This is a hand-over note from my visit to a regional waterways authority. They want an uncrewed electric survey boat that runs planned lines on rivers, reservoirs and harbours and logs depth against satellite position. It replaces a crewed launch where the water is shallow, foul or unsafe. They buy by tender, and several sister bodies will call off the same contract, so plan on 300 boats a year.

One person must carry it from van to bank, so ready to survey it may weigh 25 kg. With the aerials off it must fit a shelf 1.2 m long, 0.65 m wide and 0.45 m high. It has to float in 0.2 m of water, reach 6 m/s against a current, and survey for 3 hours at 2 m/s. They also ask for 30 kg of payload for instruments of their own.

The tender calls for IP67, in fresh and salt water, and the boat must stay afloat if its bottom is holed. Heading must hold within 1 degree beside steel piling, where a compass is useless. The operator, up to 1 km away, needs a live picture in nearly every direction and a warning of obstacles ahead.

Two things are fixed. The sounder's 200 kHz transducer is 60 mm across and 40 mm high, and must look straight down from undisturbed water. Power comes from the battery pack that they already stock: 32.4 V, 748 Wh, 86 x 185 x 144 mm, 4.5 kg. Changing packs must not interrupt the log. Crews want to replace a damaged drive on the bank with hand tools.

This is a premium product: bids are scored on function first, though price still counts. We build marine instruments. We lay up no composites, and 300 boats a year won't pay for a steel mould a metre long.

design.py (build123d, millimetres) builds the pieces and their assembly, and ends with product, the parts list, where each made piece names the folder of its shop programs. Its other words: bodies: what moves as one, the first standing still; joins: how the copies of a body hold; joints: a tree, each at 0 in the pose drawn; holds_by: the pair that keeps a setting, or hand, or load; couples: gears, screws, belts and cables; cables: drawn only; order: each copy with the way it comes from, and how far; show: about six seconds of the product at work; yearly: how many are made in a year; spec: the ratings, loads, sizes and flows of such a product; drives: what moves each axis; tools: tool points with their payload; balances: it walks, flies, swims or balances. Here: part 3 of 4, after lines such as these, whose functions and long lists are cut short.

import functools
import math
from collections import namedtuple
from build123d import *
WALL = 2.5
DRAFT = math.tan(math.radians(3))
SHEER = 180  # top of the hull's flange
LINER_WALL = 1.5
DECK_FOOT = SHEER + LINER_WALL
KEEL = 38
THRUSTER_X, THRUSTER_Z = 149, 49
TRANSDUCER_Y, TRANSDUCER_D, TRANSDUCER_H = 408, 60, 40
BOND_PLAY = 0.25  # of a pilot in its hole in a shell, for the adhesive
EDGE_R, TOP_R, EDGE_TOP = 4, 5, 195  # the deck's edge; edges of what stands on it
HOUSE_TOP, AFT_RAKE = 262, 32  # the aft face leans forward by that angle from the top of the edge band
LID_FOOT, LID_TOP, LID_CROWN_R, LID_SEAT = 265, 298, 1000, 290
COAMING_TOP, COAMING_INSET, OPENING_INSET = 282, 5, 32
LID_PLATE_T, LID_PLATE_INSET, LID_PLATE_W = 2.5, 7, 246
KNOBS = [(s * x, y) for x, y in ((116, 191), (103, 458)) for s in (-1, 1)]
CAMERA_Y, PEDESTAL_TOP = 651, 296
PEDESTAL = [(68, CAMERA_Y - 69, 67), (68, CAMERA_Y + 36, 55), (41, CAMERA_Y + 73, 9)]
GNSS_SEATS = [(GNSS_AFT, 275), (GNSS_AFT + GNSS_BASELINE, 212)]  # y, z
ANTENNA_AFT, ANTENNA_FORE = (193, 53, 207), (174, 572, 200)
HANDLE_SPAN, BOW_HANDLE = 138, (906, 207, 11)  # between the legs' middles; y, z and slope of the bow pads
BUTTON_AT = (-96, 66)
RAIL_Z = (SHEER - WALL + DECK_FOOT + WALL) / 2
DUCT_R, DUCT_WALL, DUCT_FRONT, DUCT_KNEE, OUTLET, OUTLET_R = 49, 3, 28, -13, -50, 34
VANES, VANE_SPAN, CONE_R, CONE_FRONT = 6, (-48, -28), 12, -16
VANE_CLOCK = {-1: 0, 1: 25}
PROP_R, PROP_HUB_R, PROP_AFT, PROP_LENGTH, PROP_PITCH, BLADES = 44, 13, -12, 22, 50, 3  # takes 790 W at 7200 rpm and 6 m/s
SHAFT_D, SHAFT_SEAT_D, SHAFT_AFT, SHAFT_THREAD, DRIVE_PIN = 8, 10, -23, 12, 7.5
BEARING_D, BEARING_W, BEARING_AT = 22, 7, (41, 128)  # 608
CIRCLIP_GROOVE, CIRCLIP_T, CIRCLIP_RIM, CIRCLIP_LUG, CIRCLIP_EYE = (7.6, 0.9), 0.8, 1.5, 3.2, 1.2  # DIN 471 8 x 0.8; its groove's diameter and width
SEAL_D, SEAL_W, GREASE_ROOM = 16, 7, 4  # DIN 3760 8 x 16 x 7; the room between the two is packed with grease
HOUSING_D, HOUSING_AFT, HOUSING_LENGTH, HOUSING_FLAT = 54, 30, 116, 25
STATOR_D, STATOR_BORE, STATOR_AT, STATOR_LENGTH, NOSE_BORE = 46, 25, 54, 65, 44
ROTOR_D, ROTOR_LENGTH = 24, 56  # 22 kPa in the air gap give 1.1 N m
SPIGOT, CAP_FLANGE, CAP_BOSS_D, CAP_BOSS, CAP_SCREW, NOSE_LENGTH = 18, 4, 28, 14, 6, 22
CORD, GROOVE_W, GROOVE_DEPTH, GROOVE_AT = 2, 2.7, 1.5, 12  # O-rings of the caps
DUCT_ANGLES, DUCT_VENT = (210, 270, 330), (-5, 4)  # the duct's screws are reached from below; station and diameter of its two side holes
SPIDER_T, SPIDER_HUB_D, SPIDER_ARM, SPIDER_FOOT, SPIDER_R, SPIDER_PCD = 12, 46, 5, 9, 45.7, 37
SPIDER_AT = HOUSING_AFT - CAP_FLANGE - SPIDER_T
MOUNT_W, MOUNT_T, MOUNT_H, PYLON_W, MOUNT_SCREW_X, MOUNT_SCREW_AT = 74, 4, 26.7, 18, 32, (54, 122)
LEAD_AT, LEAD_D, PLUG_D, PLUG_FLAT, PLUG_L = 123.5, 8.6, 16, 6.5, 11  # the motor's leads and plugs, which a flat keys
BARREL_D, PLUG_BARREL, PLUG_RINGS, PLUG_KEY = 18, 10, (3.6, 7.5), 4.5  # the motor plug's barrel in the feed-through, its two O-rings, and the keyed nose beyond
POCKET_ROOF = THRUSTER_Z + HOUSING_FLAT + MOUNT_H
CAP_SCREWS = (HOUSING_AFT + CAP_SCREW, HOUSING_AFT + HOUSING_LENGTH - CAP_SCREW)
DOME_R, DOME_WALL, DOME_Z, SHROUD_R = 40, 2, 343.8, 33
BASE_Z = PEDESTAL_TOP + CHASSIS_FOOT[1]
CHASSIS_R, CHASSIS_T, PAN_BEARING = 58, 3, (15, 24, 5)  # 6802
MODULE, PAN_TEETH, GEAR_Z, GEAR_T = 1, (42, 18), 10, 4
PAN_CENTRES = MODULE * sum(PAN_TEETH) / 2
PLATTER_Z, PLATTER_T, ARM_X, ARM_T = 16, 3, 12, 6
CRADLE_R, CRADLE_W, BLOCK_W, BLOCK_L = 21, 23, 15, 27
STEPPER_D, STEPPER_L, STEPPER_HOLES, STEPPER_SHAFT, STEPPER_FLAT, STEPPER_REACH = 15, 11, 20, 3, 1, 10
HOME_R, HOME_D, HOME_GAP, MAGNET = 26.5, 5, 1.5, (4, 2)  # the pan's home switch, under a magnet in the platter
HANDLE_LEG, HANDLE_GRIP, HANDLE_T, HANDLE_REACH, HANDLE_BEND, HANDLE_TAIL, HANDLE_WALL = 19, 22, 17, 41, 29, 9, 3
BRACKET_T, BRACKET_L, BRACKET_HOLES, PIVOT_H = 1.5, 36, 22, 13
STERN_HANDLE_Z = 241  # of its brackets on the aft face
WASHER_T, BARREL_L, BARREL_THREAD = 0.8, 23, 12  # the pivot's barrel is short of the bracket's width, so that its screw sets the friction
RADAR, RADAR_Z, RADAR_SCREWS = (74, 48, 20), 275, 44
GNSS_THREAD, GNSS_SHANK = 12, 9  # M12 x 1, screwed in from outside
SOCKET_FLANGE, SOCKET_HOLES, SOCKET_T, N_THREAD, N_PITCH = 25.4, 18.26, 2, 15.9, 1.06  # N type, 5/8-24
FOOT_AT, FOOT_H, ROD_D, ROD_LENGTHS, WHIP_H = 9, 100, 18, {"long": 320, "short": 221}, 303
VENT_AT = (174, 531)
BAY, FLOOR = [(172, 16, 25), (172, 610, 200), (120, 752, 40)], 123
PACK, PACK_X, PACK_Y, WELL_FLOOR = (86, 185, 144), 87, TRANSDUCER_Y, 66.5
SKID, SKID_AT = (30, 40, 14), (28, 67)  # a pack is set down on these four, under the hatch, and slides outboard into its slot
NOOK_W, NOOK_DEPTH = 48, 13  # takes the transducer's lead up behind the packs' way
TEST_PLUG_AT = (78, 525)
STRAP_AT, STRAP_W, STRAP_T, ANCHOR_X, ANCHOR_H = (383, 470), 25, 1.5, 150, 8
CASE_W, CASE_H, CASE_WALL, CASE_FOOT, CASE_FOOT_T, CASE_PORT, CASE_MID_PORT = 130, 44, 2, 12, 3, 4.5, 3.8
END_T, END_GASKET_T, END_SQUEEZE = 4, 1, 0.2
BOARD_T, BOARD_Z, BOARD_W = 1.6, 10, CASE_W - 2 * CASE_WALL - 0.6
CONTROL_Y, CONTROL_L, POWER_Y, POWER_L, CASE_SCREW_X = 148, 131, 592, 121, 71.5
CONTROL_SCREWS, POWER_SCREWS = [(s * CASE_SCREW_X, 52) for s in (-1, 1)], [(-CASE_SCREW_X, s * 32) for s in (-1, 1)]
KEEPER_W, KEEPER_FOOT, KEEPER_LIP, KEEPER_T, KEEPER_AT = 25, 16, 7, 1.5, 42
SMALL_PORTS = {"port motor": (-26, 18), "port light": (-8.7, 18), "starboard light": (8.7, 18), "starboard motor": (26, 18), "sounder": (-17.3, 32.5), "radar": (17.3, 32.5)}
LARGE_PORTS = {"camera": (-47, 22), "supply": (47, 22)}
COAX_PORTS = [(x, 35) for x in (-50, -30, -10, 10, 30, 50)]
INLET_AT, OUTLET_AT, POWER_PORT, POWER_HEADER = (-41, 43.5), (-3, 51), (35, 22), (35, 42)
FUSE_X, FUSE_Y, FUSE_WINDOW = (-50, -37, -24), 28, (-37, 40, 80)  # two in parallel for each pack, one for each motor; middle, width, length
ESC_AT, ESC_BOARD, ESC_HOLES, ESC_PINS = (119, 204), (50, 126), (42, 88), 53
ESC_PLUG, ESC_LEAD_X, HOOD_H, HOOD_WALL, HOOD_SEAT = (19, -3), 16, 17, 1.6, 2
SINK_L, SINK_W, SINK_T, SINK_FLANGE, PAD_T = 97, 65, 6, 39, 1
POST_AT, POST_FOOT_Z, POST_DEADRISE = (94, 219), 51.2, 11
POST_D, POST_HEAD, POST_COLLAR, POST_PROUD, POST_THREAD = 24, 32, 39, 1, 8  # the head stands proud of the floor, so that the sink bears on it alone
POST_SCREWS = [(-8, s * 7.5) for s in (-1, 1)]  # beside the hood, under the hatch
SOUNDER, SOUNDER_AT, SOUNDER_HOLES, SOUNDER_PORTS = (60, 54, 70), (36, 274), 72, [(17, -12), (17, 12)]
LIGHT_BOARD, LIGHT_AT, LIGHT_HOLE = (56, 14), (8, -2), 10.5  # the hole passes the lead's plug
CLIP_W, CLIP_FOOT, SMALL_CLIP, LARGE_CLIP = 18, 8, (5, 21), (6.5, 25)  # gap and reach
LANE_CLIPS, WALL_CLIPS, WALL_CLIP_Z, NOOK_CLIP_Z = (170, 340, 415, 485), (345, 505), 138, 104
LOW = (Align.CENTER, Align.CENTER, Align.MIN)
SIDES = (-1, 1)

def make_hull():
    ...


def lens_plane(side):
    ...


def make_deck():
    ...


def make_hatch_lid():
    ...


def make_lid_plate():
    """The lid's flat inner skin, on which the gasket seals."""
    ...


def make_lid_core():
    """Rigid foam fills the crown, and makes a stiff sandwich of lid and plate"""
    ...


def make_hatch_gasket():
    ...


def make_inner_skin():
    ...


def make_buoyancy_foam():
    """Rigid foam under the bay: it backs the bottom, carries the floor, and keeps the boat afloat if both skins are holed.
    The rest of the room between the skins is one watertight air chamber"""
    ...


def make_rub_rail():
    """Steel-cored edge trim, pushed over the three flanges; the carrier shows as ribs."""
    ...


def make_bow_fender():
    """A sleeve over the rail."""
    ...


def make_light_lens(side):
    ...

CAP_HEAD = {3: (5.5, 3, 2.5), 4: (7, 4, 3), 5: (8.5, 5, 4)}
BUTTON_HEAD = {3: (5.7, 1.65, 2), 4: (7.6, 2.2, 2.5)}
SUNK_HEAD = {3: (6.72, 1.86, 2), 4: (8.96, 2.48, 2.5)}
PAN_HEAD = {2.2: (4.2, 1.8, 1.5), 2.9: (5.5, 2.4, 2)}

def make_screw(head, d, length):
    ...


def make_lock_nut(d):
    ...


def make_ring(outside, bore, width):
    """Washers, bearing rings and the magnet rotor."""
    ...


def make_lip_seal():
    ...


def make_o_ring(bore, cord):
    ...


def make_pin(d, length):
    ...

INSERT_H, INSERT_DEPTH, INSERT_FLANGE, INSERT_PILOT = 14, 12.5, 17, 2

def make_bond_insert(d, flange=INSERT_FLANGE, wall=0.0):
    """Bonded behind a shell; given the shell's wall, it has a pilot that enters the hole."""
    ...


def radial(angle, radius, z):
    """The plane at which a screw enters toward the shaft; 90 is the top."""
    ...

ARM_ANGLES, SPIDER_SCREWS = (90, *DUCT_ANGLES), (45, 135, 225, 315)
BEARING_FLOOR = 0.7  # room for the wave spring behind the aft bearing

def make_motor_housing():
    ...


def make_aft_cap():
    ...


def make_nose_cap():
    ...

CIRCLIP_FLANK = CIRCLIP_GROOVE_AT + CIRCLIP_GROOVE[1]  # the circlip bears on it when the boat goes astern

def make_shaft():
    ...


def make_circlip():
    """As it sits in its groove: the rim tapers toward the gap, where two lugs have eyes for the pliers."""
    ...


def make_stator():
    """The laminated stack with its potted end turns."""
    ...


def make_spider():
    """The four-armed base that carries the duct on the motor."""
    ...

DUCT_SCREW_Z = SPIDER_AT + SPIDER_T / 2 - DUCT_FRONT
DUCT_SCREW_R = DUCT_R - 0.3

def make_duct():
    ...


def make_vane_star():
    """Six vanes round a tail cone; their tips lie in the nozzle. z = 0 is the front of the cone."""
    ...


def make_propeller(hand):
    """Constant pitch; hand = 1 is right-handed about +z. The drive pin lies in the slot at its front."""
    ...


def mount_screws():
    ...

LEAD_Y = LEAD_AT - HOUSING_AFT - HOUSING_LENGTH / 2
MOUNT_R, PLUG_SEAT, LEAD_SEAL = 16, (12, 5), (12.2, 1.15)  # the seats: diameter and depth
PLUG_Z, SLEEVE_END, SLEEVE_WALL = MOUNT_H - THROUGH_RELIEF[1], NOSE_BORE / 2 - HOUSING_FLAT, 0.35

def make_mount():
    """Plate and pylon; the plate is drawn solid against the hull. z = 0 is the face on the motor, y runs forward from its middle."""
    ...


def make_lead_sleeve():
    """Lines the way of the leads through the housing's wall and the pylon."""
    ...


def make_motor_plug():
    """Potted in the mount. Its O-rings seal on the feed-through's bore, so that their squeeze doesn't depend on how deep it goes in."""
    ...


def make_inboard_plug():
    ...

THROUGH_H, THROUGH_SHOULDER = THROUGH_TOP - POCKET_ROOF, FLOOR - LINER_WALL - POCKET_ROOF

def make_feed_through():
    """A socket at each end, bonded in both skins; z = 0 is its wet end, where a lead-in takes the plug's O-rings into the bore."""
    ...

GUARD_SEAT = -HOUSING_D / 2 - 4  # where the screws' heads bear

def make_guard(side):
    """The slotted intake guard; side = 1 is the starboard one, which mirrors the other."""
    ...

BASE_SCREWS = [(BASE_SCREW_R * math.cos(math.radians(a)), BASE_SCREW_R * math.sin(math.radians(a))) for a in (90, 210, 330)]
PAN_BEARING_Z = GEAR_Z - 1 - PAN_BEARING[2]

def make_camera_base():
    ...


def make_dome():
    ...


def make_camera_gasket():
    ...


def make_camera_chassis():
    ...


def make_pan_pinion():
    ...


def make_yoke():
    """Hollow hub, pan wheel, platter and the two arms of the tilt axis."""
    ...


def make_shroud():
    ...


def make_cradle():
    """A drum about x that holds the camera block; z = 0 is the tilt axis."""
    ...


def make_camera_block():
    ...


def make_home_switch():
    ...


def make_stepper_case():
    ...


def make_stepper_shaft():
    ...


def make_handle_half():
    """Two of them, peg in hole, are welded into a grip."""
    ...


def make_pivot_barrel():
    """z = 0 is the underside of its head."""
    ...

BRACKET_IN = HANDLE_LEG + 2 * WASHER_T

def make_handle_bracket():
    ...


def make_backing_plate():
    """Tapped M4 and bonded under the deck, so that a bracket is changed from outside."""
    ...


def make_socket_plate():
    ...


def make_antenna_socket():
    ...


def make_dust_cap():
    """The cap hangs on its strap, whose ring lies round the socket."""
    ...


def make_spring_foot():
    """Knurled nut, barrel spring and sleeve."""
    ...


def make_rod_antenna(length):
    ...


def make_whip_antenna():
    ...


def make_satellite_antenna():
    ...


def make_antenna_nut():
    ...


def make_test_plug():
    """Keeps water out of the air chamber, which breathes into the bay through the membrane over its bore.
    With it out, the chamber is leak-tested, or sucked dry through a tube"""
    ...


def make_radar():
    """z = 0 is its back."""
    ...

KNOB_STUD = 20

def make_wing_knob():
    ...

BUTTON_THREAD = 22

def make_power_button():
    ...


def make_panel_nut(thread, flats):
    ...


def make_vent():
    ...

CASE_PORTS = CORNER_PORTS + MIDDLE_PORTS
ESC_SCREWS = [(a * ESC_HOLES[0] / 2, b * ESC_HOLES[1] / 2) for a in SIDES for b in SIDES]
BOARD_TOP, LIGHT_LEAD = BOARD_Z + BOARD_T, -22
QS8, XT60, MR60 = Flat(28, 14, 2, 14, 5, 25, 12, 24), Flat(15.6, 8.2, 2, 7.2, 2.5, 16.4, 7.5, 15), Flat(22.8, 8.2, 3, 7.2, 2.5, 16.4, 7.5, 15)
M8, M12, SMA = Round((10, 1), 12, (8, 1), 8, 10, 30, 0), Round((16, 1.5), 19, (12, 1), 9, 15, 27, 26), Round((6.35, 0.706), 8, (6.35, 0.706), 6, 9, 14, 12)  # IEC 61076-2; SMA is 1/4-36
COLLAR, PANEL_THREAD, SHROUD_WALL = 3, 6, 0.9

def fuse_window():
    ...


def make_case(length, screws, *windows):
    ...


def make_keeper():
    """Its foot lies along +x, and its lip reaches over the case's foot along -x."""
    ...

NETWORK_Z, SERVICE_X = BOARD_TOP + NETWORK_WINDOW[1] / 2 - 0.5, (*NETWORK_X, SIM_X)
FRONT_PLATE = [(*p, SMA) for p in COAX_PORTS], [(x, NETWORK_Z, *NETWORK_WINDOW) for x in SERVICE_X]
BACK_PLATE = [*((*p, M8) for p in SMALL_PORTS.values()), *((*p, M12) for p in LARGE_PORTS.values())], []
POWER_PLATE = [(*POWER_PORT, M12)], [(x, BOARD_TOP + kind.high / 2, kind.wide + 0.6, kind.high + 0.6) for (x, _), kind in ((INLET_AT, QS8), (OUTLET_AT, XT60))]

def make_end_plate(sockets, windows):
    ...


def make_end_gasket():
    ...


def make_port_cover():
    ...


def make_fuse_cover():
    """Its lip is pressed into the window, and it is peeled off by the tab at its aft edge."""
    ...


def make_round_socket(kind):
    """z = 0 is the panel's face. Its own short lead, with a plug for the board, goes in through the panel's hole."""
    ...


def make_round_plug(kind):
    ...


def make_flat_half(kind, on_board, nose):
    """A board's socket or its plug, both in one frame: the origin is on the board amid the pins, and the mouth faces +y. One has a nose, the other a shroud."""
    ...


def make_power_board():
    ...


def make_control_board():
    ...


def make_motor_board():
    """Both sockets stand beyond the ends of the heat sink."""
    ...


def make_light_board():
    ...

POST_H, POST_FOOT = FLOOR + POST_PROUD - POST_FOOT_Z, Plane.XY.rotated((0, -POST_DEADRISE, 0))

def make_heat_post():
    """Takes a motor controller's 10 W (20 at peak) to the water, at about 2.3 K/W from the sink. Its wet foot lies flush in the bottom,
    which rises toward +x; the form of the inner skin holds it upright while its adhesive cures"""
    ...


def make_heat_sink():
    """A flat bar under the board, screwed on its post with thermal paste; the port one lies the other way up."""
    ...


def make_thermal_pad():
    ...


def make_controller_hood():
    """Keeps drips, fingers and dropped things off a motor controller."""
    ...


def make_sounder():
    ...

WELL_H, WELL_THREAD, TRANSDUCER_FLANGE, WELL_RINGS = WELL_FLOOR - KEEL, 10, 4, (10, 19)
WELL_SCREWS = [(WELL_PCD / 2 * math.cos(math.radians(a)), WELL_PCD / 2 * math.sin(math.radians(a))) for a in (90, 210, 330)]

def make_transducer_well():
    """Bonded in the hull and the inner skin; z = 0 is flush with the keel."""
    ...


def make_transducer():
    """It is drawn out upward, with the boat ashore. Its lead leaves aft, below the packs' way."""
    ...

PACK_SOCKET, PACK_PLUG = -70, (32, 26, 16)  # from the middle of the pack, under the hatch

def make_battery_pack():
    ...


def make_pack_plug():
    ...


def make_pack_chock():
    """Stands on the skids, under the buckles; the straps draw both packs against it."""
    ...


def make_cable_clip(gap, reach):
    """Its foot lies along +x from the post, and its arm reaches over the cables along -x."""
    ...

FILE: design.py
def make_strap_anchor():
    with BuildPart() as anchor:
        Box(14, STRAP_W + 19, 1.5, align=LOW)
        with GridLocations(0, STRAP_W + 5, 1, 2):
            Box(5, 3, ANCHOR_H + 2.5, align=LOW)
        with Locations((0, 0, ANCHOR_H)):
            Cylinder(2, STRAP_W + 5, rotation=(90, 0, 0))
    return anchor.part


def make_pack_strap():
    """Webbing over both packs, looped round an anchor at each end; z = 0 is the floor of the bay."""
    top, edge = WELL_FLOOR + PACK[2] - FLOOR, PACK_X + PACK[0] / 2
    inner = [(ANCHOR_X - 1.2, ANCHOR_H + 2.5), (edge + 0.2, top - 3), (edge - 3, top)]
    outer = [(edge - 2.4, top + STRAP_T), (edge + 1.6, top - 2.3), (ANCHOR_X + 0.4, ANCHOR_H + 2.8)]
    flipped = lambda points: [(-x, z) for x, z in points[::-1]]
    with BuildPart() as strap:
        with BuildSketch(Plane.XZ):
            Polygon(*outer[::-1], *flipped(outer)[::-1], *flipped(inner)[::-1], *inner[::-1], align=None)
            with Locations(*((s * ANCHOR_X, ANCHOR_H) for s in SIDES)):
                Circle(2 + STRAP_T)
                Circle(2.02, mode=Mode.SUBTRACT)
        extrude(amount=STRAP_W / 2, both=True)
        with Locations((0, 0, top)):
            Box(40, STRAP_W + 6, 9)  # buckle
    return strap.part


# ---------------------------------------------------------------- Places
FLIP = Rot(180, 0, 0)
THRUSTERS = [Plane((s * THRUSTER_X, 0, THRUSTER_Z), (-1, 0, 0), (0, 1, 0)).location for s in SIDES]
MOUNTS = [Pos(s * THRUSTER_X, HOUSING_AFT + HOUSING_LENGTH / 2, THRUSTER_Z + HOUSING_FLAT) for s in SIDES]
CAMERA = Pos(0, CAMERA_Y, BASE_Z)
TILT = Pos(0, CAMERA_Y, DOME_Z)
PAN_MOTOR = CAMERA * Pos(PAN_CENTRES, 0, 0)
TILT_MOTOR = TILT * Plane((ARM_X + ARM_T, 0, 0), (0, 0, 1), (-1, 0, 0)).location
RAKE = math.radians(AFT_RAKE)
STERN_PAD = Plane((0, (STERN_HANDLE_Z - EDGE_TOP) * math.tan(RAKE), STERN_HANDLE_Z), (1, 0, 0), (0, -math.cos(RAKE), math.sin(RAKE))).location
BOW_PAD = Pos(0, *BOW_HANDLE[:2]) * Rot(-BOW_HANDLE[2], 0, 0)
HANDLES = [STERN_PAD * Pos(0, 0, PIVOT_H) * Rot(180, 0, 0), BOW_PAD * Pos(0, 0, PIVOT_H) * Rot(90 + BOW_HANDLE[2], 0, 0)]
BRACKETS = [pad * Pos(s * HANDLE_SPAN / 2, 0, 0) for pad in (STERN_PAD, BOW_PAD) for s in SIDES]
PIVOTS = [b * Pos(0, 0, PIVOT_H) * Rot(0, 90 * s, 0) for b, s in zip(BRACKETS, SIDES * 2)]  # z points outboard
SOCKETS = [Pos(s * x, y, z) for x, y, z in (ANTENNA_AFT, ANTENNA_FORE) for s in SIDES]
RADAR_PAD = Plane((0, PEDESTAL[-1][1], RADAR_Z), (-1, 0, 0), (0, 1, 0)).location
GNSS = [Pos(0, y, z) for y, z in GNSS_SEATS]


def along(*stations):
    """Places on both shafts, port first."""
    return [t * Pos(0, 0, z) for t in THRUSTERS for z in stations]


def round_shafts(angles, radius, *stations):
    return [t * radial(a, radius, z).location for t in THRUSTERS for z in stations for a in angles]


def case_ends(case, length):
    """Both ends of a case as planes whose x is the case's, y is up and z points aft in the case's frame; and the side that is out."""
    return [(case * Plane.XZ.offset(s * length / 2).location, s) for s in SIDES]


def beyond(end, distance, thick=0.0):
    """A plate of that thickness, so far outside a case's end."""
    place, s = end
    return place * Pos(0, 0, s * distance - thick * (s < 0))


def facing(end, x, z):
    """On the outside of an end plate, z pointing out and y up."""
    return beyond(end, END_GAP + END_T) * Pos(x, z) * Rot(0, 180 * (end[1] < 0), 0)


SOCKET_SCREWS = [p * Pos(a * SOCKET_HOLES / 2, b * SOCKET_HOLES / 2) for p in SOCKETS for a in SIDES for b in SIDES]
BRACKET_SCREWS = [p * Pos(0, s * BRACKET_HOLES / 2) for p in BRACKETS for s in SIDES]
LENSES = [lens_plane(s).location for s in SIDES]
LIGHTS = [p * Pos(LIGHT_AT[0], -s * LIGHT_AT[1]) for p, s in zip(LENSES, SIDES)]
BUTTON, VENT = Pos(*BUTTON_AT, HOUSE_TOP), Pos(*VENT_AT, ANTENNA_FORE[2])
UNDER = Pos(0, 0, -WALL) * FLIP  # from the outside of a shell to its inside
THROUGHS, WELL = [Pos(s * THRUSTER_X, LEAD_AT, POCKET_ROOF) for s in SIDES], Pos(0, TRANSDUCER_Y, KEEL)
CONTROL, POWER, SOUNDER_PLACE = Pos(0, CONTROL_Y, FLOOR), Pos(0, POWER_Y, FLOOR) * Rot(0, 0, 90), Pos(*SOUNDER_AT, FLOOR)
END_GAP = END_GASKET_T - END_SQUEEZE
CONTROL_ENDS, POWER_ENDS = case_ends(CONTROL, CONTROL_L), case_ends(POWER, POWER_L)  # forward, aft; port, starboard
POSTS = [Pos(s * POST_AT[0], POST_AT[1], POST_FOOT_Z) * Rot(0, 0, 90 - 90 * s) for s in SIDES]
SINKS = [Pos(s * ESC_AT[0], ESC_AT[1], FLOOR + POST_PROUD + SINK_T / 2) * Rot(0, 90 - 90 * s, 0) for s in SIDES]
CONTROLLERS = [Pos(s * ESC_AT[0], ESC_AT[1], FLOOR + POST_PROUD + SINK_T + PAD_T + BOARD_T) for s in SIDES]  # top of the board
FLOOR_SCREWS = [unit * Pos(*p) for unit, screws in ((CONTROL, CONTROL_SCREWS), (POWER, POWER_SCREWS), (SOUNDER_PLACE, [(s * SOUNDER_HOLES / 2, 0) for s in SIDES])) for p in screws]
TEST_PLUG = Pos(*TEST_PLUG_AT, FLOOR)
FLOOR_INSERTS = [p * Pos(0, 0, -LINER_WALL) * FLIP for p in FLOOR_SCREWS]
MOUNT_INSERTS = [t * Pos(x, y - LEAD_Y, WALL) for t in THROUGHS for x, y in mount_screws()]
KEEPER_X = CASE_W / 2 + CASE_FOOT + 0.3
KEEPERS = [*(CONTROL * Pos(s * KEEPER_X, -KEEPER_AT) * Rot(0, 0, 90 - 90 * s) for s in SIDES), *(POWER * Pos(KEEPER_X, s * KEEPER_AT) for s in SIDES)]
# Sockets, each with its plug in the same frame
SMALL = {name: facing(CONTROL_ENDS[1], *p) for name, p in SMALL_PORTS.items()}
LARGE = {**{name: facing(CONTROL_ENDS[1], *p) for name, p in LARGE_PORTS.items()}, **{name: facing(end, *POWER_PORT) for name, end in zip(("button", "twelve volts"), POWER_ENDS)}}
COAX_SOCKETS = [facing(CONTROL_ENDS[0], *p) for p in COAX_PORTS]
SOUNDER_SOCKETS = [SOUNDER_PLACE * Pos(*p, SOUNDER[2]) for p in SOUNDER_PORTS]
INLETS, OUTLETS = ([POWER * Pos(x, -s * y, BOARD_TOP) * Rot(0, 0, 90 + 90 * s) for s in SIDES] for x, y in (INLET_AT, OUTLET_AT))
FEEDS, PHASES = ([c * Rot(0, 0, a) * Pos(0, ESC_PINS) for c in CONTROLLERS] for a in (0, 180))
NOOK_Y = PACK_Y - PACK[1] / 2 - 1 - NOOK_DEPTH
CLIPS = [*(Pos(s * (BAY[0][0] + 22), y, DECK_FOOT) * Rot(0, 0, 90 - 90 * s) for s in SIDES for y in LANE_CLIPS),
         Plane((10, NOOK_Y - (NOOK_CLIP_Z - WELL_FLOOR) * DRAFT, NOOK_CLIP_Z), (1, 0, 0), (0, 1, DRAFT)).location]
POWER_CLIPS = [Plane((s * (BAY[0][0] - (SHEER - WALL_CLIP_Z) * DRAFT), y, WALL_CLIP_Z), (-s * DRAFT, 0, -1), (-s, 0, DRAFT)).location for s in SIDES for y in WALL_CLIPS]
PACKS = [Pos(s * PACK_X, PACK_Y, WELL_FLOOR) for s in SIDES]


if __name__ == "__main__":
    button_m3, button_m4 = make_screw(BUTTON_HEAD, 3, 10), make_screw(BUTTON_HEAD, 4, 10)
    long_button_m4, camera_screw, pivot_barrel = make_screw(BUTTON_HEAD, 4, 12), make_screw(PAN_HEAD, 2.9, 19), make_pivot_barrel()
    duct_screw, spider_screw, pylon_screw = make_screw(SUNK_HEAD, 3, 10), make_screw(SUNK_HEAD, 3, 20), make_screw(SUNK_HEAD, 4, 35)
    guard_screw, mount_screw = make_screw(CAP_HEAD, 4, 16), make_screw(CAP_HEAD, 5, 16)
    case_screw, stepper_screw = make_screw(PAN_HEAD, 2.9, 19), make_screw(PAN_HEAD, 2.2, 6.5)
    nut_m6, washer_m6, nylon_washer = make_lock_nut(6), make_ring(12, 6.4, 1.6), make_ring(9, 4.3, WASHER_T)
    inner_ring, outer_ring, lip_seal = make_ring(12.5, SHAFT_D, BEARING_W), make_ring(BEARING_D, 13.1, BEARING_W), make_lip_seal()
    housing, aft_cap, nose_cap, shaft, spider, mount = make_motor_housing(), make_aft_cap(), make_nose_cap(), make_shaft(), make_spider(), make_mount()

    duct, vane_star, handle_half, bracket = make_duct(), make_vane_star(), make_handle_half(), make_handle_bracket()
    socket, socket_plate, dust_cap, knob = make_antenna_socket(), make_socket_plate(), make_dust_cap(), make_wing_knob()
    stepper_case, stepper_shaft, small_plug = make_stepper_case(), make_stepper_shaft(), make_round_plug(M8)
    rotor_at = STATOR_AT + (STATOR_LENGTH - ROTOR_LENGTH) / 2
    housing_front, seal_at = HOUSING_AFT + HOUSING_LENGTH, HOUSING_AFT - CAP_FLANGE - CAP_BOSS
    assembly = Compound(children=[
        Location() * make_hull(),  # Hull-1
        Location() * make_inner_skin(),  # Inner skin-1
        Location() * make_deck(),  # Deck-1
        Location() * make_hatch_lid(),  # Hatch lid-1
        Pos(0, 0, LID_SEAT - WALL - LID_PLATE_T) * make_lid_plate(),  # Lid plate-1
        Location() * make_lid_core(),  # Lid core-1
        Pos(0, 0, COAMING_TOP) * make_hatch_gasket(),  # Hatch gasket-1
        *[Pos(*p, LID_SEAT) * knob for p in KNOBS],  # Wing knob
        *[Pos(*p, COAMING_TOP) * UNDER * make_bond_insert(6, 14) for p in KNOBS],  # Knob insert
        Pos(0, 0, RAIL_Z) * make_rub_rail(),  # Rub rail-1
        Pos(0, 0, RAIL_Z) * make_bow_fender(),  # Bow fender-1
        Location() * make_buoyancy_foam(),  # Buoyancy foam-1
        TEST_PLUG * make_test_plug(),  # Test plug-1
        TEST_PLUG * Pos(0, 0, -LINER_WALL) * FLIP * make_antenna_nut(),  # Test plug nut-1
        WELL * make_transducer_well(),  # Transducer well-1
        WELL * make_transducer(),  # Transducer-1
        *[WELL * Pos(0, 0, z) * make_o_ring(TRANSDUCER_D - 2 * GROOVE_DEPTH, CORD) for z in WELL_RINGS],  # Transducer O-ring
        *[WELL * Pos(*p, WELL_H + TRANSDUCER_FLANGE) * long_button_m4 for p in WELL_SCREWS],  # Transducer screw
        *[p * make_bond_insert(5, wall=WALL) for p in MOUNT_INSERTS],  # Mount insert
        *[p * make_feed_through() for p in THROUGHS],  # Motor feed-through
        *[p * Pos(0, 0, THROUGH_H) * make_inboard_plug() for p in THROUGHS],  # Inboard plug

        *[p * housing for p in along(HOUSING_AFT)],  # Motor housing
        *[p * make_stator() for p in along(STATOR_AT)],  # Motor stator
        *[p * make_ring(ROTOR_D, SHAFT_SEAT_D + 0.04, ROTOR_LENGTH) for p in along(rotor_at)],  # Motor rotor
        *[p * shaft for p in along(SHAFT_AFT)],  # Propeller shaft
        *[p * inner_ring for p in along(*BEARING_AT)],  # Shaft bearing inner ring
        *[p * outer_ring for p in along(*BEARING_AT)],  # Shaft bearing outer ring
        *[p * make_circlip() for p in along(SHAFT_AFT + CIRCLIP_FLANK - CIRCLIP_T)],  # Shaft circlip
        *[p * make_ring(BEARING_D - 0.3, 17, BEARING_FLOOR) for p in along(BEARING_AT[0] - BEARING_FLOOR)],  # Wave washer
        *[p * aft_cap for p in along(HOUSING_AFT)],  # Aft cap
        *[p * Rot(0, 180, 0) * nose_cap for p in along(housing_front)],  # Nose cap
        *[p * make_o_ring(STATOR_D - 2 * GROOVE_DEPTH, CORD) for p in along(HOUSING_AFT + GROOVE_AT + GROOVE_W / 2)],  # Aft O-ring
        *[p * make_o_ring(NOSE_BORE - 2 * GROOVE_DEPTH, CORD) for p in along(housing_front - GROOVE_AT - GROOVE_W / 2)],  # Nose O-ring
        *[p * lip_seal for p in along(seal_at, seal_at + SEAL_W + GREASE_ROOM)],  # Shaft seal
        *[p * button_m3 for p in round_shafts((0, 180), HOUSING_D / 2, *CAP_SCREWS)],  # Cap screw, thread lock
        *[p * spider for p in along(SPIDER_AT)],  # Duct spider
        *[Pos(p.position) * Rot(90, 0, 0) * spider_screw for p in round_shafts(SPIDER_SCREWS, SPIDER_PCD / 2, SPIDER_AT)],  # Spider screw, thread lock
        *[p * Rot(0, 90, 0) * Pos(0, 0, -8) * make_pin(3, 16) for p in along(DRIVE_PIN)],  # Drive pin
        along(PROP_AFT)[0] * make_propeller(-1),  # Port propeller-1
        along(PROP_AFT)[1] * make_propeller(1),  # Starboard propeller-1
        *[p * FLIP * washer_m6 for p in along(PROP_AFT)],  # Propeller washer
        *[p * FLIP * nut_m6 for p in along(PROP_AFT - 1.6)],  # Propeller nut
        *[p * duct for p in along(DUCT_FRONT)],  # Duct
        *[p * Rot(0, 0, VANE_CLOCK[s]) * vane_star for p, s in zip(along(CONE_FRONT), SIDES)],  # Vane star
        *[p * duct_screw for p in round_shafts(DUCT_ANGLES, DUCT_SCREW_R, DUCT_FRONT + DUCT_SCREW_Z)],  # Duct screw, nylon patch
        *[m * mount for m in MOUNTS],  # Thruster mount
        *[m * Pos(0, LEAD_Y, LEAD_SEAL[1] / 2) * make_o_ring(9, 1.5) for m in MOUNTS],  # Lead O-ring
        *[m * Pos(0, s * (HOUSING_LENGTH / 2 - CAP_SCREW), MOUNT_H) * pylon_screw for m in MOUNTS for s in SIDES],  # Pylon screw, thread lock
        *[m * Pos(0, LEAD_Y, SLEEVE_END) * make_lead_sleeve() for m in MOUNTS],  # Lead sleeve
        *[m * Pos(0, LEAD_Y, PLUG_Z) * make_motor_plug() for m in MOUNTS],  # Motor plug
        *[m * Pos(0, LEAD_Y, MOUNT_H + z) * make_o_ring(BARREL_D - 2 * GROOVE_DEPTH, CORD) for m in MOUNTS for z in PLUG_RINGS],  # Plug O-ring
        *[m * Pos(*p, MOUNT_H - MOUNT_T) * FLIP * mount_screw for m in MOUNTS for p in mount_screws()],  # Mount screw, nylon patch
        Pos(-THRUSTER_X, 0, THRUSTER_Z) * make_guard(-1),  # Port guard-1
        Pos(THRUSTER_X, 0, THRUSTER_Z) * make_guard(1),  # Starboard guard-1
        *[p * guard_screw for p in round_shafts((270,), -GUARD_SEAT, *CAP_SCREWS)],  # Guard screw, thread lock

        *[p * make_bond_insert(4, wall=LINER_WALL) for p in FLOOR_INSERTS],  # Floor insert
        *[p * Pos(0, 0, CASE_FOOT_T) * button_m4 for p in FLOOR_SCREWS],  # Floor screw, nylon patch
        *[p * make_keeper() for p in KEEPERS],  # Case keeper
        CONTROL * make_case(CONTROL_L, CONTROL_SCREWS),  # Control case-1
        CONTROL * Pos(0, 0, BOARD_Z) * make_control_board(),  # Control board-1
        beyond(CONTROL_ENDS[0], END_GAP, END_T) * make_end_plate(*FRONT_PLATE),  # Control front plate-1
        beyond(CONTROL_ENDS[1], END_GAP, END_T) * make_end_plate(*BACK_PLATE),  # Control back plate-1
        *[facing(CONTROL_ENDS[0], x, NETWORK_Z) * make_port_cover() for x in SERVICE_X],  # Port cover
        *[p * make_round_socket(SMA) for p in COAX_SOCKETS],  # Coax socket
        *[p * make_round_plug(SMA) for p in COAX_SOCKETS],  # Coax plug
        *[p * make_round_socket(M8) for p in SMALL.values()],  # Small socket
        *[p * small_plug for p in (*SMALL.values(), *SOUNDER_SOCKETS)],  # Small plug
        *[p * make_round_socket(M12) for p in LARGE.values()],  # Large socket
        *[p * make_round_plug(M12) for p in LARGE.values()],  # Large plug
        POWER * make_case(POWER_L, POWER_SCREWS, fuse_window()),  # Power case-1
        POWER * Pos(FUSE_WINDOW[0], 0, CASE_H) * make_fuse_cover(),  # Fuse cover-1
        POWER * Pos(0, 0, BOARD_Z) * make_power_board(),  # Power board-1
        *[p * make_flat_half(QS8, True, False) for p in INLETS],  # Inlet socket
        *[p * make_flat_half(QS8, False, True) for p in INLETS],  # Inlet plug
        *[p * make_flat_half(XT60, True, True) for p in OUTLETS],  # Outlet socket
        *[p * make_flat_half(XT60, False, False) for p in OUTLETS],  # Outlet plug
        *[beyond(end, END_GAP, END_T) * make_end_plate(*POWER_PLATE) for end in POWER_ENDS],  # Power end plate
        *[beyond(end, 0, END_GASKET_T) * make_end_gasket() for end in CONTROL_ENDS + POWER_ENDS],  # End gasket
        *[facing(end, *p) * case_screw for end in CONTROL_ENDS + POWER_ENDS for p in CASE_PORTS],  # Case screw
        *[p * make_heat_post() for p in POSTS],  # Heat post
        *[p * make_heat_sink() for p in SINKS],  # Heat sink
        *[p * Pos(*at, POST_H + SINK_T) * long_button_m4 for p in POSTS for at in POST_SCREWS],  # Sink screw, nylon patch
        *[p * Pos(0, 0, -BOARD_T - PAD_T) * make_thermal_pad() for p in CONTROLLERS],  # Thermal pad
        *[p * Pos(0, 0, -BOARD_T) * make_motor_board() for p in CONTROLLERS],  # Motor controller board
        *[p * make_flat_half(XT60, True, False) for p in FEEDS],  # Feed socket
        *[p * make_flat_half(XT60, False, True) for p in FEEDS],  # Feed plug
        *[p * make_flat_half(MR60, True, True) for p in PHASES],  # Phase socket
        *[p * make_flat_half(MR60, False, False) for p in PHASES],  # Phase plug
        *[p * make_controller_hood() for p in CONTROLLERS],  # Controller hood
        *[p * Pos(*at, HOOD_SEAT) * button_m3 for p in CONTROLLERS for at in ESC_SCREWS],  # Board screw
        SOUNDER_PLACE * make_sounder(),  # Echo sounder-1
        *[p * make_battery_pack() for p in PACKS],  # Battery pack
        *[p * Pos(0, PACK_SOCKET, PACK[2]) * make_pack_plug() for p in PACKS],  # Pack plug
        Pos(0, PACK_Y, WELL_FLOOR + SKID[2]) * make_pack_chock(),  # Pack chock-1
        *[Pos(s * ANCHOR_X, y, FLOOR) * make_strap_anchor() for y in STRAP_AT for s in SIDES],  # Strap anchor
        *[Pos(0, y, FLOOR) * make_pack_strap() for y in STRAP_AT],  # Pack strap
        *[p * make_cable_clip(*SMALL_CLIP) for p in CLIPS],  # Cable clip
        *[p * make_cable_clip(*LARGE_CLIP) for p in POWER_CLIPS],  # Power clip

        *[p * bracket for p in BRACKETS],  # Handle bracket
        *[p * UNDER * make_backing_plate() for p in BRACKETS],  # Backing plate
        *[p * Pos(0, 0, BRACKET_T) * button_m4 for p in BRACKET_SCREWS],  # Bracket screw
        *[p * Rot(0, a, 0) * handle_half for p in HANDLES for a in (0, 180)],  # Handle half
        *[p * Pos(0, 0, z) * nylon_washer for p in PIVOTS for z in (-BRACKET_IN / 2, HANDLE_LEG / 2)],  # Friction washer
        *[p * Pos(0, 0, BRACKET_IN / 2 + BRACKET_T) * pivot_barrel for p in PIVOTS],  # Pivot barrel
        *[p * FLIP * Pos(0, 0, BRACKET_IN / 2 + BRACKET_T) * button_m3 for p in PIVOTS],  # Pivot screw, nylon patch
        *[p * socket for p in SOCKETS],  # Antenna socket
        *[p * UNDER * socket_plate for p in SOCKETS],  # Socket plate
        *[p * Pos(0, 0, SOCKET_T) * button_m3 for p in SOCKET_SCREWS],  # Socket screw
        *[p * Pos(0, 0, SOCKET_T) * dust_cap for p in SOCKETS],  # Dust cap
        *[p * Pos(0, 0, FOOT_AT) * make_spring_foot() for p in SOCKETS[:3]],  # Spring foot
        SOCKETS[0] * Pos(0, 0, FOOT_AT + FOOT_H) * make_rod_antenna(ROD_LENGTHS["short"]),  # Cellular antenna-1
        *[p * Pos(0, 0, FOOT_AT + FOOT_H) * make_rod_antenna(ROD_LENGTHS["long"]) for p in SOCKETS[1:3]],  # Link antenna
        SOCKETS[3] * Pos(0, 0, FOOT_AT) * make_whip_antenna(),  # Whip antenna-1
        *[p * make_satellite_antenna() for p in GNSS],  # Satellite antenna
        *[p * UNDER * make_antenna_nut() for p in GNSS],  # Antenna nut
        RADAR_PAD * make_radar(),  # Radar-1
        *[RADAR_PAD * Pos(s * RADAR_SCREWS / 2, 0) * UNDER * button_m3 for s in SIDES],  # Radar screw
        LENSES[0] * make_light_lens(-1),  # Port lens-1
        LENSES[1] * make_light_lens(1),  # Starboard lens-1
        *[p * make_light_board() for p in LIGHTS],  # Light board
        BUTTON * make_power_button(),  # Power button-1
        BUTTON * UNDER * make_panel_nut(BUTTON_THREAD, 25),  # Button nut-1
        VENT * make_vent(),  # Pressure vent-1
        VENT * UNDER * make_panel_nut(12, 15),  # Vent nut-1

        Pos(0, CAMERA_Y, PEDESTAL_TOP) * make_camera_gasket(),  # Camera gasket-1
        CAMERA * make_camera_base(),  # Camera base-1
        CAMERA * make_dome(),  # Camera dome-1
        CAMERA * make_camera_chassis(),  # Camera chassis-1
        *[Pos(x, CAMERA_Y + y, PEDESTAL_TOP) * UNDER * camera_screw for x, y in BASE_SCREWS],  # Camera screw
        CAMERA * Pos(0, 0, PAN_BEARING_Z) * make_ring(17.9, *PAN_BEARING[::2]),  # Pan bearing inner ring-1
        CAMERA * Pos(0, 0, PAN_BEARING_Z) * make_ring(PAN_BEARING[1], 18.4, PAN_BEARING[2]),  # Pan bearing outer ring-1
        *[p * stepper_case for p in (PAN_MOTOR, TILT_MOTOR)],  # Stepper case
        *[p * stepper_shaft for p in (PAN_MOTOR, TILT_MOTOR)],  # Stepper shaft
        *[p * Pos(0, s * STEPPER_HOLES / 2, -1) * FLIP * stepper_screw for p in (PAN_MOTOR, TILT_MOTOR) for s in SIDES],  # Stepper screw
        PAN_MOTOR * Pos(0, 0, GEAR_Z) * make_pan_pinion(),  # Pan pinion-1
        CAMERA * make_yoke(),  # Camera yoke-1
        CAMERA * Pos(0, -HOME_R) * make_home_switch(),  # Home switch-1
        CAMERA * Pos(0, -HOME_R, PLATTER_Z) * make_pin(*MAGNET),  # Home magnet-1
        CAMERA * make_shroud(),  # Camera shroud-1
        TILT * make_cradle(),  # Camera cradle-1
        TILT * Pos(-ARM_X - ARM_T, 0, 0) * Rot(0, 90, 0) * make_pin(3, 10),  # Tilt pin-1
        TILT * Pos(0, CRADLE_R - BLOCK_L, 0) * Rot(-90, 0, 0) * make_camera_block(),  # Camera block-1
    ])


# ---------------------------------------------------------------- The product
ORANGE, BLACK, ALLOY, SHEET, STAINLESS = "#f28a00 paint", "black plastic", "aluminium 6061-T6", "aluminium 5052-H32", "stainless steel 316"
UP, DOWN, FORE, AFT, PORT, STARBOARD = [0, 0, 1], [0, 0, -1], [0, 1, 0], [0, -1, 0], [-1, 0, 0], [1, 0, 0]


def made(name, material, finish, threads=None, folder=None):
    return {name: {"folder": folder or name.lower().replace(" ", "_"), "material": material, "finish": finish, **({"threads": threads} if threads else {})}}


def unit(name, what, material, finish, grams, *threads, **more):
    return {name: {"bought": what, "material": material, "finish": finish, "grams": grams, **({"threads": list(threads)} if threads else {}), **more}}


def standard(what, *names, finish="stainless steel"):
    return {name: {"bought": what, "finish": finish, **({"material": STAINLESS} if finish == "stainless steel" else {})} for name in names}


def thread(male, d, pitch, start, end, at=(0, 0)):
    return {"male": male, "d": d, "pitch": pitch, "from": [*at, start], "to": [*at, end]}


def round_pair(name, what, kind, socket_grams, plug_grams):
    coupling = lambda male, start: thread(male, *kind.coupling, start, COLLAR + kind.reach)
    return {**unit(f"{name} socket", f"{what} panel socket with lead", "brass C360", "nickel", socket_grams, thread(True, *kind.panel, 0, -PANEL_THREAD), coupling(True, COLLAR)),
            **unit(f"{name} plug", f"{what} {'angled' if kind.aside else 'straight'} plug", "brass C360", "nickel", plug_grams, coupling(False, COLLAR + 1))}


def flat_pair(name, what, grams):
    return {**unit(f"{name} socket", f"keyed board socket {what}", "PA6", "yellow plastic", grams), **unit(f"{name} plug", f"keyed plug {what}", "PA6", "yellow plastic", grams)}


def named(name, *numbers):
    return [f"{name}-{n}" for n in numbers]


def each(name, count, group=0):
    """The copies of one group (a side, a socket) that has count of them."""
    return named(name, *range(group * count + 1, (group + 1) * count + 1))


def put(copies, way=None, travel=30, **more):
    return {"put": [copies] if isinstance(copies, str) else copies, **({"from": list(way), "travel": travel} if way else {}), **more}


def group(name, steps, way=None, travel=30):
    return [{"group": name, "steps": steps}, put("@" + name, way, travel)]


def out_of(place):
    return [round(v, 6) for v in Plane(place).z_dir]


def into(place):
    return [-v for v in out_of(place)]


MOTOR = "frameless brushless inner-rotor motor 46 x 65, 32 V 800 W 7200 rpm, sensorless"
STEPPER = "geared stepper motor 15 mm, 1:100, 5 V 0.03 N m, with Hall home switch"
pieces = {
    **made("Hull", "ABS", ORANGE), **made("Inner skin", "ABS", "dark grey plastic"), **made("Deck", "ABS", ORANGE), **made("Hatch lid", "ABS", ORANGE),
    # Gaskets of foam are closed-cell EPDM sponge
    **made("Lid plate", "ABS", "dark grey plastic"), **made("Hatch gasket", "foam", "black foam"), **made("Bow fender", "rubber EPDM", "#303030 rubber"),
    **made("Transducer well", "ABS", BLACK), **made("Controller hood", "PC-ABS V0", BLACK), **made("Fuse cover", "rubber EPDM", "black rubber"),
    **made("Motor housing", ALLOY, "black anodised aluminium"), **made("Aft cap", ALLOY, "black anodised aluminium"), **made("Nose cap", ALLOY, "black anodised aluminium"),
    **made("Propeller shaft", STAINLESS, "stainless steel"), **made("Duct spider", ALLOY, "black anodised aluminium"), **made("Thruster mount", ALLOY, "black anodised aluminium"),
    **made("Port propeller", "PA12", BLACK), **made("Starboard propeller", "PA12", BLACK), **made("Duct", "ASA", "white plastic"), **made("Vane star", "ASA", BLACK),
    **made("Port guard", "PA6-GF30", BLACK), **made("Starboard guard", "PA6-GF30", BLACK),
    **made("Control case", "aluminium 6063-T6", "aluminium"), **made("Power case", "aluminium 6063-T6", "aluminium"),
    **made("Control front plate", SHEET, "aluminium"), **made("Control back plate", SHEET, "aluminium"), **made("Power end plate", SHEET, "aluminium"),
    **made("End gasket", "rubber EPDM", "black rubber"), **made("Heat sink", "aluminium 6063-T6", "black anodised aluminium"), **made("Thermal pad", "silicone", "grey rubber"),
    **made("Heat post", ALLOY, "black anodised aluminium"), **made("Pack chock", "foam", "black foam"),  # the chock is closed-cell polyethylene plank
    **made("Control board", "FR4", "green"), **made("Power board", "FR4", "green"), **made("Motor controller board", "FR4", "green"), **made("Light board", "FR4", "white"),
    **made("Handle bracket", STAINLESS, "stainless steel"), **made("Backing plate", SHEET, "aluminium"), **made("Socket plate", SHEET, "aluminium"),
    **made("Handle half", "PA6-GF30", "#2c2c2e plastic"), **made("Port lens", "PC", "#d81422 plastic"), **made("Starboard lens", "PC", "#10b878 plastic"),
    **made("Camera gasket", "foam", "white foam"), **made("Camera base", "ASA", BLACK), **made("Camera dome", "PC", "clear"), **made("Camera chassis", "PA12", BLACK),
    **made("Pan pinion", "PA12", BLACK), **made("Camera yoke", "PA12", BLACK), **made("Camera shroud", "PA12", BLACK), **made("Camera cradle", "PA12", BLACK),

    **unit("Rub rail", "edge trim, wire-cored EPDM, for 6.5 mm, 2.8 m", "rubber EPDM", "#333335 rubber", 330),
    **unit("Lid core", "two-part rigid polyurethane pour foam, 100 kg/m3", "foam", "white foam", 45),
    **unit("Buoyancy foam", "two-part polyurethane resin that rises to a rigid closed-cell foam, 32 kg/m3", "foam", "white foam", 340),
    **unit("Wing knob", "wing knob with stainless stud M6 x 20", "PA6-GF30", BLACK, 13, thread(True, 6, 1, 0, -KNOB_STUD)),
    **unit("Pivot barrel", "button-head barrel nut M3, 4 x 23", STAINLESS, "stainless steel", 2, thread(False, 3, 0.5, -BARREL_L, BARREL_THREAD - BARREL_L)),
    **unit("Knob insert", "bonding insert, blind M6", STAINLESS, "stainless steel", 8, thread(False, 6, 1, 0, INSERT_DEPTH)),
    **unit("Mount insert", "bonding insert with pilot, blind M5", STAINLESS, "stainless steel", 7, thread(False, 5, 0.8, BOND_PLAY - WALL, INSERT_DEPTH)),
    **unit("Floor insert", "bonding insert with pilot, blind M4", STAINLESS, "stainless steel", 6, thread(False, 4, 0.7, BOND_PLAY - LINER_WALL, INSERT_DEPTH)),
    **unit("Transducer", "echo sounder transducer 200 kHz, 6.5 degrees, flush, retractable, with temperature sensor", "PVC", BLACK, 340),
    **unit("Echo sounder", "single-beam echo sounder unit 10-36 V 10 W", ALLOY, "dark grey paint", 500,
           *(thread(True, *M8.coupling, SOUNDER[2] + COLLAR, SOUNDER[2] + COLLAR + M8.reach, p) for p in SOUNDER_PORTS)),
    **unit("Motor stator", MOTOR, "electrical steel M270-35A", "copper", 430), **unit("Motor rotor", MOTOR, "steel C45", "steel", 155),
    **unit("Motor plug", "sealed keyed plug, three poles 60 A", "PA6-GF30", BLACK, 12), **unit("Inboard plug", "latching keyed plug, three poles 60 A", "PA6-GF30", BLACK, 14),
    **unit("Motor feed-through", "sealed bulkhead feed-through socket, three poles 60 A", "PA6-GF30", BLACK, 30),
    **unit("Lead sleeve", "silicone-coated glass sleeving, 8 mm", "silicone", "white rubber", 0.5),
    **unit("Wave washer", "wave spring washer for bearing 608, free height 2", "stainless spring steel 301", "stainless steel", 0.3, flexible=True),
    **unit("Shaft circlip", "circlip DIN 471 8 x 0.8", "stainless spring steel 301", "stainless steel", 0.25, flexible=True),
    **unit("Shaft seal", "radial lip seal DIN 3760 8 x 16 x 7", "rubber FKM", "black rubber", 2),
    **unit("Port cover", "sealing plug for a port of 17 x 15", "silicone", "black rubber", 2),
    **round_pair("Coax", "SMA", SMA, 4, 4), **round_pair("Small", "M8, 4 poles, IP67,", M8, 6, 7),
    # The camera's pair has 17 poles in the same shells
    **round_pair("Large", "M12, 4 poles, IP67,", M12, 16, 18),
    **flat_pair("Inlet", "QS8, anti-spark, two poles of 8 mm, 110 A", 20), **flat_pair("Outlet", "XT60, 60 A", 4), **flat_pair("Feed", "XT60, 60 A", 4), **flat_pair("Phase", "MR60, 60 A", 5),

    **unit("Case keeper", "bond-on Z clip 25 mm, for 3 mm", "aluminium 6063-T6", "aluminium", 3),
    **unit("Battery pack", "lithium-ion battery pack 32.4 V 23.1 Ah 748 Wh, with protection board, thermistor and charge display", "PC-ABS V0", "#25282c plastic", 4500),
    **unit("Pack plug", "keyed plug QS8, anti-spark, two poles of 8 mm, 110 A", "PA6", "yellow plastic", 26),
    **unit("Strap anchor", "bond-on footman loop 25 mm", STAINLESS, "stainless steel", 12), **unit("Pack strap", "webbing strap 25 mm with cam buckle", "fabric", "black fabric", 30),
    **unit("Cable clip", "bond-on cable clip, 20 x 5 mm", "PA6", BLACK, 1), **unit("Power clip", "bond-on cable clip, 24 x 6.5 mm", "PA6", BLACK, 1.2),
    **unit("Antenna socket", "N-type flange socket, sealed", "brass C360", "nickel", 30, thread(True, N_THREAD, N_PITCH, FOOT_AT - 1, FOOT_AT + 9)),
    **unit("Dust cap", "tethered dust cap for an N-type socket", "rubber EPDM", "#2c2c2e rubber", 3),
    **unit("Spring foot", "antenna spring foot with N-type plug", "stainless steel 304", "black paint", 90, thread(False, N_THREAD, N_PITCH, 0, 9), thread(False, 12, 1, FOOT_H - 12, FOOT_H)),
    **unit("Cellular antenna", "glass-fibre rod antenna 4G", "PVC", "#767c8c plastic", 55, thread(True, 12, 1, 0, -10)),
    **unit("Link antenna", "glass-fibre rod antenna 2.4 GHz", "PVC", "#767c8c plastic", 75, thread(True, 12, 1, 0, -10)),
    **unit("Whip antenna", "UHF whip antenna 410-470 MHz with N-type plug", "stainless steel 304", "black paint", 45, thread(False, N_THREAD, N_PITCH, 0, 9)),
    **unit("Satellite antenna", "multi-band GNSS antenna 66 mm, M12 x 1 stud mount with base seal, IP67", "ASA", "white plastic", 110, thread(True, GNSS_THREAD, 1, 0, -GNSS_SHANK)),
    **unit("Antenna nut", "bonding nut M12 x 1", STAINLESS, "stainless steel", 14, thread(False, GNSS_THREAD, 1, 0, GNSS_SHANK - WALL)),
    **unit("Test plug nut", "bonding nut M12 x 1", STAINLESS, "stainless steel", 14, thread(False, GNSS_THREAD, 1, 0, GNSS_SHANK - WALL)),
    **unit("Test plug", "winged membrane vent plug M12 x 1 with face seal, IP67", "PA6", BLACK, 3, thread(True, GNSS_THREAD, 1, 0, -8)),
    **unit("Radar", "millimetre-wave radar sensor 12 V 2.5 W, 112 x 14 degrees, IP67", "PBT-GF30", "#2e2a2c plastic", 90, *(thread(False, 3, 0.5, 0, 9, (s * RADAR_SCREWS / 2, 0)) for s in SIDES)),
    **unit("Power button", "latching push switch 22 mm, 48 V 3 A, IP67", STAINLESS, "stainless steel", 30, thread(True, BUTTON_THREAD, 1, 0, -16)),
    **unit("Button nut", "panel nut M22 x 1", "brass C360", "nickel", 5, thread(False, BUTTON_THREAD, 1, 0, 3.5)),
    **unit("Pressure vent", "membrane vent plug M12 x 1.5, IP67", "PA6", BLACK, 3, thread(True, 12, 1.5, 0, -8)),
    **unit("Vent nut", "lock nut M12 x 1.5", "PA6", BLACK, 1, thread(False, 12, 1.5, 0, 3.5)),
    **unit("Stepper case", STEPPER, "steel DC01", "zinc steel", 9), **unit("Stepper shaft", STEPPER, "steel C45", "steel", 1),
    **unit("Camera block", "zoom camera module 2 MP, H.264 over USB, 5 V 1.5 W", "PC", BLACK, 18), **unit("Home switch", "tubular Hall switch 5 mm, 5 V", "PBT-GF30", BLACK, 1),

    # Screws through the deck go in wet with sealant, which locks them; under water the thread lock also keeps the steel from the aluminium
    **standard("ISO7380 M3x10", "Cap screw, thread lock", "Pivot screw, nylon patch", "Socket screw", "Radar screw", "Board screw"),
    **standard("ISO7380 M4x10", "Floor screw, nylon patch", "Bracket screw"), **standard("ISO7380 M4x12", "Transducer screw", "Sink screw, nylon patch"),
    **standard("ISO10642 M3x10", "Duct screw, nylon patch"), **standard("ISO10642 M3x20", "Spider screw, thread lock"), **standard("ISO10642 M4x35", "Pylon screw, thread lock"),
    **standard("ISO4762 M4x16", "Guard screw, thread lock"), **standard("ISO4762 M5x16", "Mount screw, nylon patch"),
    **standard("TAPPING 2.9x19", "Case screw", "Camera screw"), **standard("TAPPING 2.2x6.5", "Stepper screw"),
    **standard("ISO7040 M6", "Propeller nut"), **standard("ISO7089 M6", "Propeller washer"),
    **standard("NYLON M4", "Friction washer", finish=BLACK), **standard("MAGNET 4x2", "Home magnet", finish="nickel"),
    **standard("ISO2338 3x16", "Drive pin"), **standard("ISO2338 3x10", "Tilt pin"),
    **standard("BEARING 608", "Shaft bearing inner ring", "Shaft bearing outer ring", finish="steel"), **standard("BEARING 6802", "Pan bearing inner ring", "Pan bearing outer ring", finish="steel"),
    **standard("ORING 43x2", "Aft O-ring", finish="black rubber"), **standard("ORING 41x2", "Nose O-ring", finish="black rubber"), **standard("ORING 9x1.5", "Lead O-ring", finish="black rubber"),
    **standard("ORING 57x2", "Transducer O-ring", finish="black rubber"), **standard("ORING 15x2", "Plug O-ring", finish="black rubber"),
}

NAMES = "Port", "Starboard"


def joined(copies, to, how):
    return [[c, to, how] for c in copies]


def thruster_joins(k):
    one = lambda name: f"{name}-{k + 1}"
    # Journals, pin and seals are drawn at their nominal sizes; the grip lies in their tolerances (k5, m6, the seal's rubber)
    return [[one("Motor stator"), one("Motor housing"), "glue"], [one("Motor rotor"), one("Propeller shaft"), "glue"], [one("Drive pin"), one("Propeller shaft"), "press"],
            *joined(each("Shaft bearing inner ring", 2, k), one("Propeller shaft"), "press"), *joined(each("Shaft seal", 2, k), one("Aft cap"), "press"),
            [each("Shaft bearing outer ring", 2, k)[1], one("Nose cap"), "glue"], [one("Vane star"), one("Duct"), "glue"], *joined([one("Motor plug"), one("Lead sleeve")], one("Thruster mount"), "glue")]


def thruster_steps(k):
    one = lambda name: f"{name}-{k + 1}"
    aft_bearing, fore_bearing = zip(each("Shaft bearing inner ring", 2, k), each("Shaft bearing outer ring", 2, k))
    radially = lambda name, places: [put(c, out_of(p), 14) for c, p in zip(each(name, len(places) // 2, k), places[len(places) // 2 * k:])]
    return [put(one("Motor housing")), put(one("Motor stator"), AFT, 95),
            *group(f"nose {k + 1}", [put(one("Nose cap")), put(one("Nose O-ring"), AFT, 10)], FORE, 25),
            *group(f"rotor {k + 1}", [put(one("Propeller shaft")), put(one("Motor rotor"), FORE, 85), put(list(aft_bearing), AFT, 75), put(list(fore_bearing), FORE, 12),
                                      put(one("Shaft circlip"), FORE, 8)], AFT, 115),
            *group(f"aft cap {k + 1}", [put(one("Aft cap")), *(put(c, AFT, 22) for c in each("Shaft seal", 2, k)[::-1]), put(one("Aft O-ring"), FORE, 10), put(one("Wave washer"), FORE, 12)], AFT, 80),
            *radially("Cap screw, thread lock", round_shafts((0, 180), 1, *CAP_SCREWS)), put(one("Duct spider"), AFT, 55), put(each("Spider screw, thread lock", 4, k), AFT, 25),
            put(one("Drive pin"), PORT, 18), put(f"{NAMES[k]} propeller-1", AFT, 40), put(one("Propeller washer"), AFT, 15), put(one("Propeller nut"), AFT, 15),
            *group(f"duct {k + 1}", [put(one("Duct")), put(one("Vane star"), FORE, 85)], AFT, 60), *radially("Duct screw, nylon patch", round_shafts(DUCT_ANGLES, 1, 0)),
            *group(f"mount {k + 1}", [put(one("Thruster mount")), put(one("Lead sleeve"), UP, 32), put(one("Lead O-ring"), DOWN, 7), put(one("Motor plug"), UP, 10)], UP),
            put(each("Pylon screw, thread lock", 2, k), UP, 40), *(put(ring, UP, 20) for ring in each("Plug O-ring", len(PLUG_RINGS), k))]


def end_plate_steps(plate, sockets, way):
    """A plate takes its sockets on the bench."""
    return [put(plate), *(put(socket, way, 10) for socket in sockets)]


def closing_steps(k, plate, sockets):
    """The plate is held 50 mm off that end of a case while its leads are pushed into the headers that face it; then it closes the end."""
    way = out_of(facing((CONTROL_ENDS + POWER_ENDS)[k], 0, 0))
    return [put(f"End gasket-{k + 1}", way, 12), *group(plate.lower(), end_plate_steps(plate, sockets, way), way, 50), put(each("Case screw", len(CASE_PORTS), k), way, 23)]


HATCH_LIFT = [0, 0, 200]


def through_hatch(copies, *moves):
    """From its place by these moves to under the hatch, and out."""
    return put(copies, path=[*map(list, moves), HATCH_LIFT])


def controller_steps(k):
    one = lambda name: f"{name}-{k + 1}"
    return [put(one("Heat sink")), put(one("Thermal pad"), UP), *group(f"controller board {k + 1}", [put(one("Motor controller board")), put([one("Feed socket"), one("Phase socket")], UP, 8)], UP),
            put(one("Controller hood"), UP), put(each("Board screw", 4, k), UP, 28)]


def handle_steps(k):
    pad, (left, right) = (STERN_PAD, BOW_PAD)[k], each("Handle half", 2, k)
    return [put(each("Backing plate", 2, k), into(pad), 10), put(each("Handle bracket", 2, k), out_of(pad), 10), put(each("Bracket screw", 4, k), out_of(pad), 15),
            *group(f"handle {k + 1}", [put(left), put(right, into(HANDLES[k]), 10)], out_of(pad), 25), put(each("Friction washer", 4, k), into(HANDLES[k]), 25),
            *(step for j in (2 * k, 2 * k + 1) for step in (put(f"Pivot barrel-{j + 1}", out_of(PIVOTS[j]), 28), put(f"Pivot screw, nylon patch-{j + 1}", into(PIVOTS[j]), 14)))]


camera_steps = [
    put("Camera chassis-1"), put(["Pan bearing inner ring-1", "Pan bearing outer ring-1"], UP, 10), put(["Stepper case-1", "Stepper shaft-1"], DOWN, 15),
    put(each("Stepper screw", 2), DOWN, 15), put("Pan pinion-1", UP, 10), put("Home switch-1", DOWN, 18),
    *group("yoke", [put("Camera yoke-1"), put("Home magnet-1", DOWN, 15)], UP, 20),
    *group("cradle", [put("Camera cradle-1"), put("Camera block-1", FORE, 35)], UP, 35), put("Tilt pin-1", PORT, 12),
    put(["Stepper case-2", "Stepper shaft-2"], STARBOARD, 12), put(each("Stepper screw", 2, 1), STARBOARD, 15), put("Camera shroud-1", UP, 50),
    *group("camera cover", [put("Camera base-1"), put("Camera dome-1", DOWN, 85)], UP, 80)]
deck_steps = [
    put("Deck-1"), put(each("Knob insert", 4), DOWN, 10), put(each("Antenna socket", 4), UP, 15), put(each("Socket plate", 4), DOWN, 12), put(each("Socket screw", 16), UP, 14),
    put(each("Dust cap", 4), UP, 20), put(each("Antenna nut", 2), DOWN, 12), put(each("Satellite antenna", 2), UP),
    put("Radar-1", out_of(RADAR_PAD), 12), put(each("Radar screw", 2), into(RADAR_PAD), 12),
    *(step for k in (0, 1) for step in (put(f"Light board-{k + 1}", out_of(LIGHTS[k]), 12), put(f"{NAMES[k]} lens-1", out_of(LIGHTS[k]), 15))),
    put(["Power button-1", "Pressure vent-1"], UP, 35), put(["Button nut-1", "Vent nut-1"], DOWN, 32), *handle_steps(0), *handle_steps(1),
    put("Camera gasket-1", UP, 10), *group("camera", camera_steps, UP, 20), put(each("Camera screw", 3), DOWN, 22)]
# The six coax leads are pressed on the control board in the open, and the case then slides over it from aft
control_steps = [*end_plate_steps("Control front plate-1", each("Coax socket", 6), FORE), put("End gasket-1", AFT, 12), put("Control board-1", AFT, 12), put("Control case-1", AFT, 145),
                 put(each("Case screw", len(CASE_PORTS)), FORE, 23), *closing_steps(1, "Control back plate-1", [*each("Small socket", 6), *each("Large socket", 2)]), put(each("Port cover", 3), FORE, 8)]
power_steps = [put("Power case-1"), *group("power board", [put("Power board-1"), put([*each("Inlet socket", 2), *each("Outlet socket", 2)], UP, 8)], PORT, 145),
               *(step for n in (1, 2) for step in closing_steps(n + 1, f"Power end plate-{n}", [f"Large socket-{n + 2}"])), put("Fuse cover-1", UP, 10)]
floor_screws = lambda unit: through_hatch(each("Floor screw, nylon patch", 2, unit))
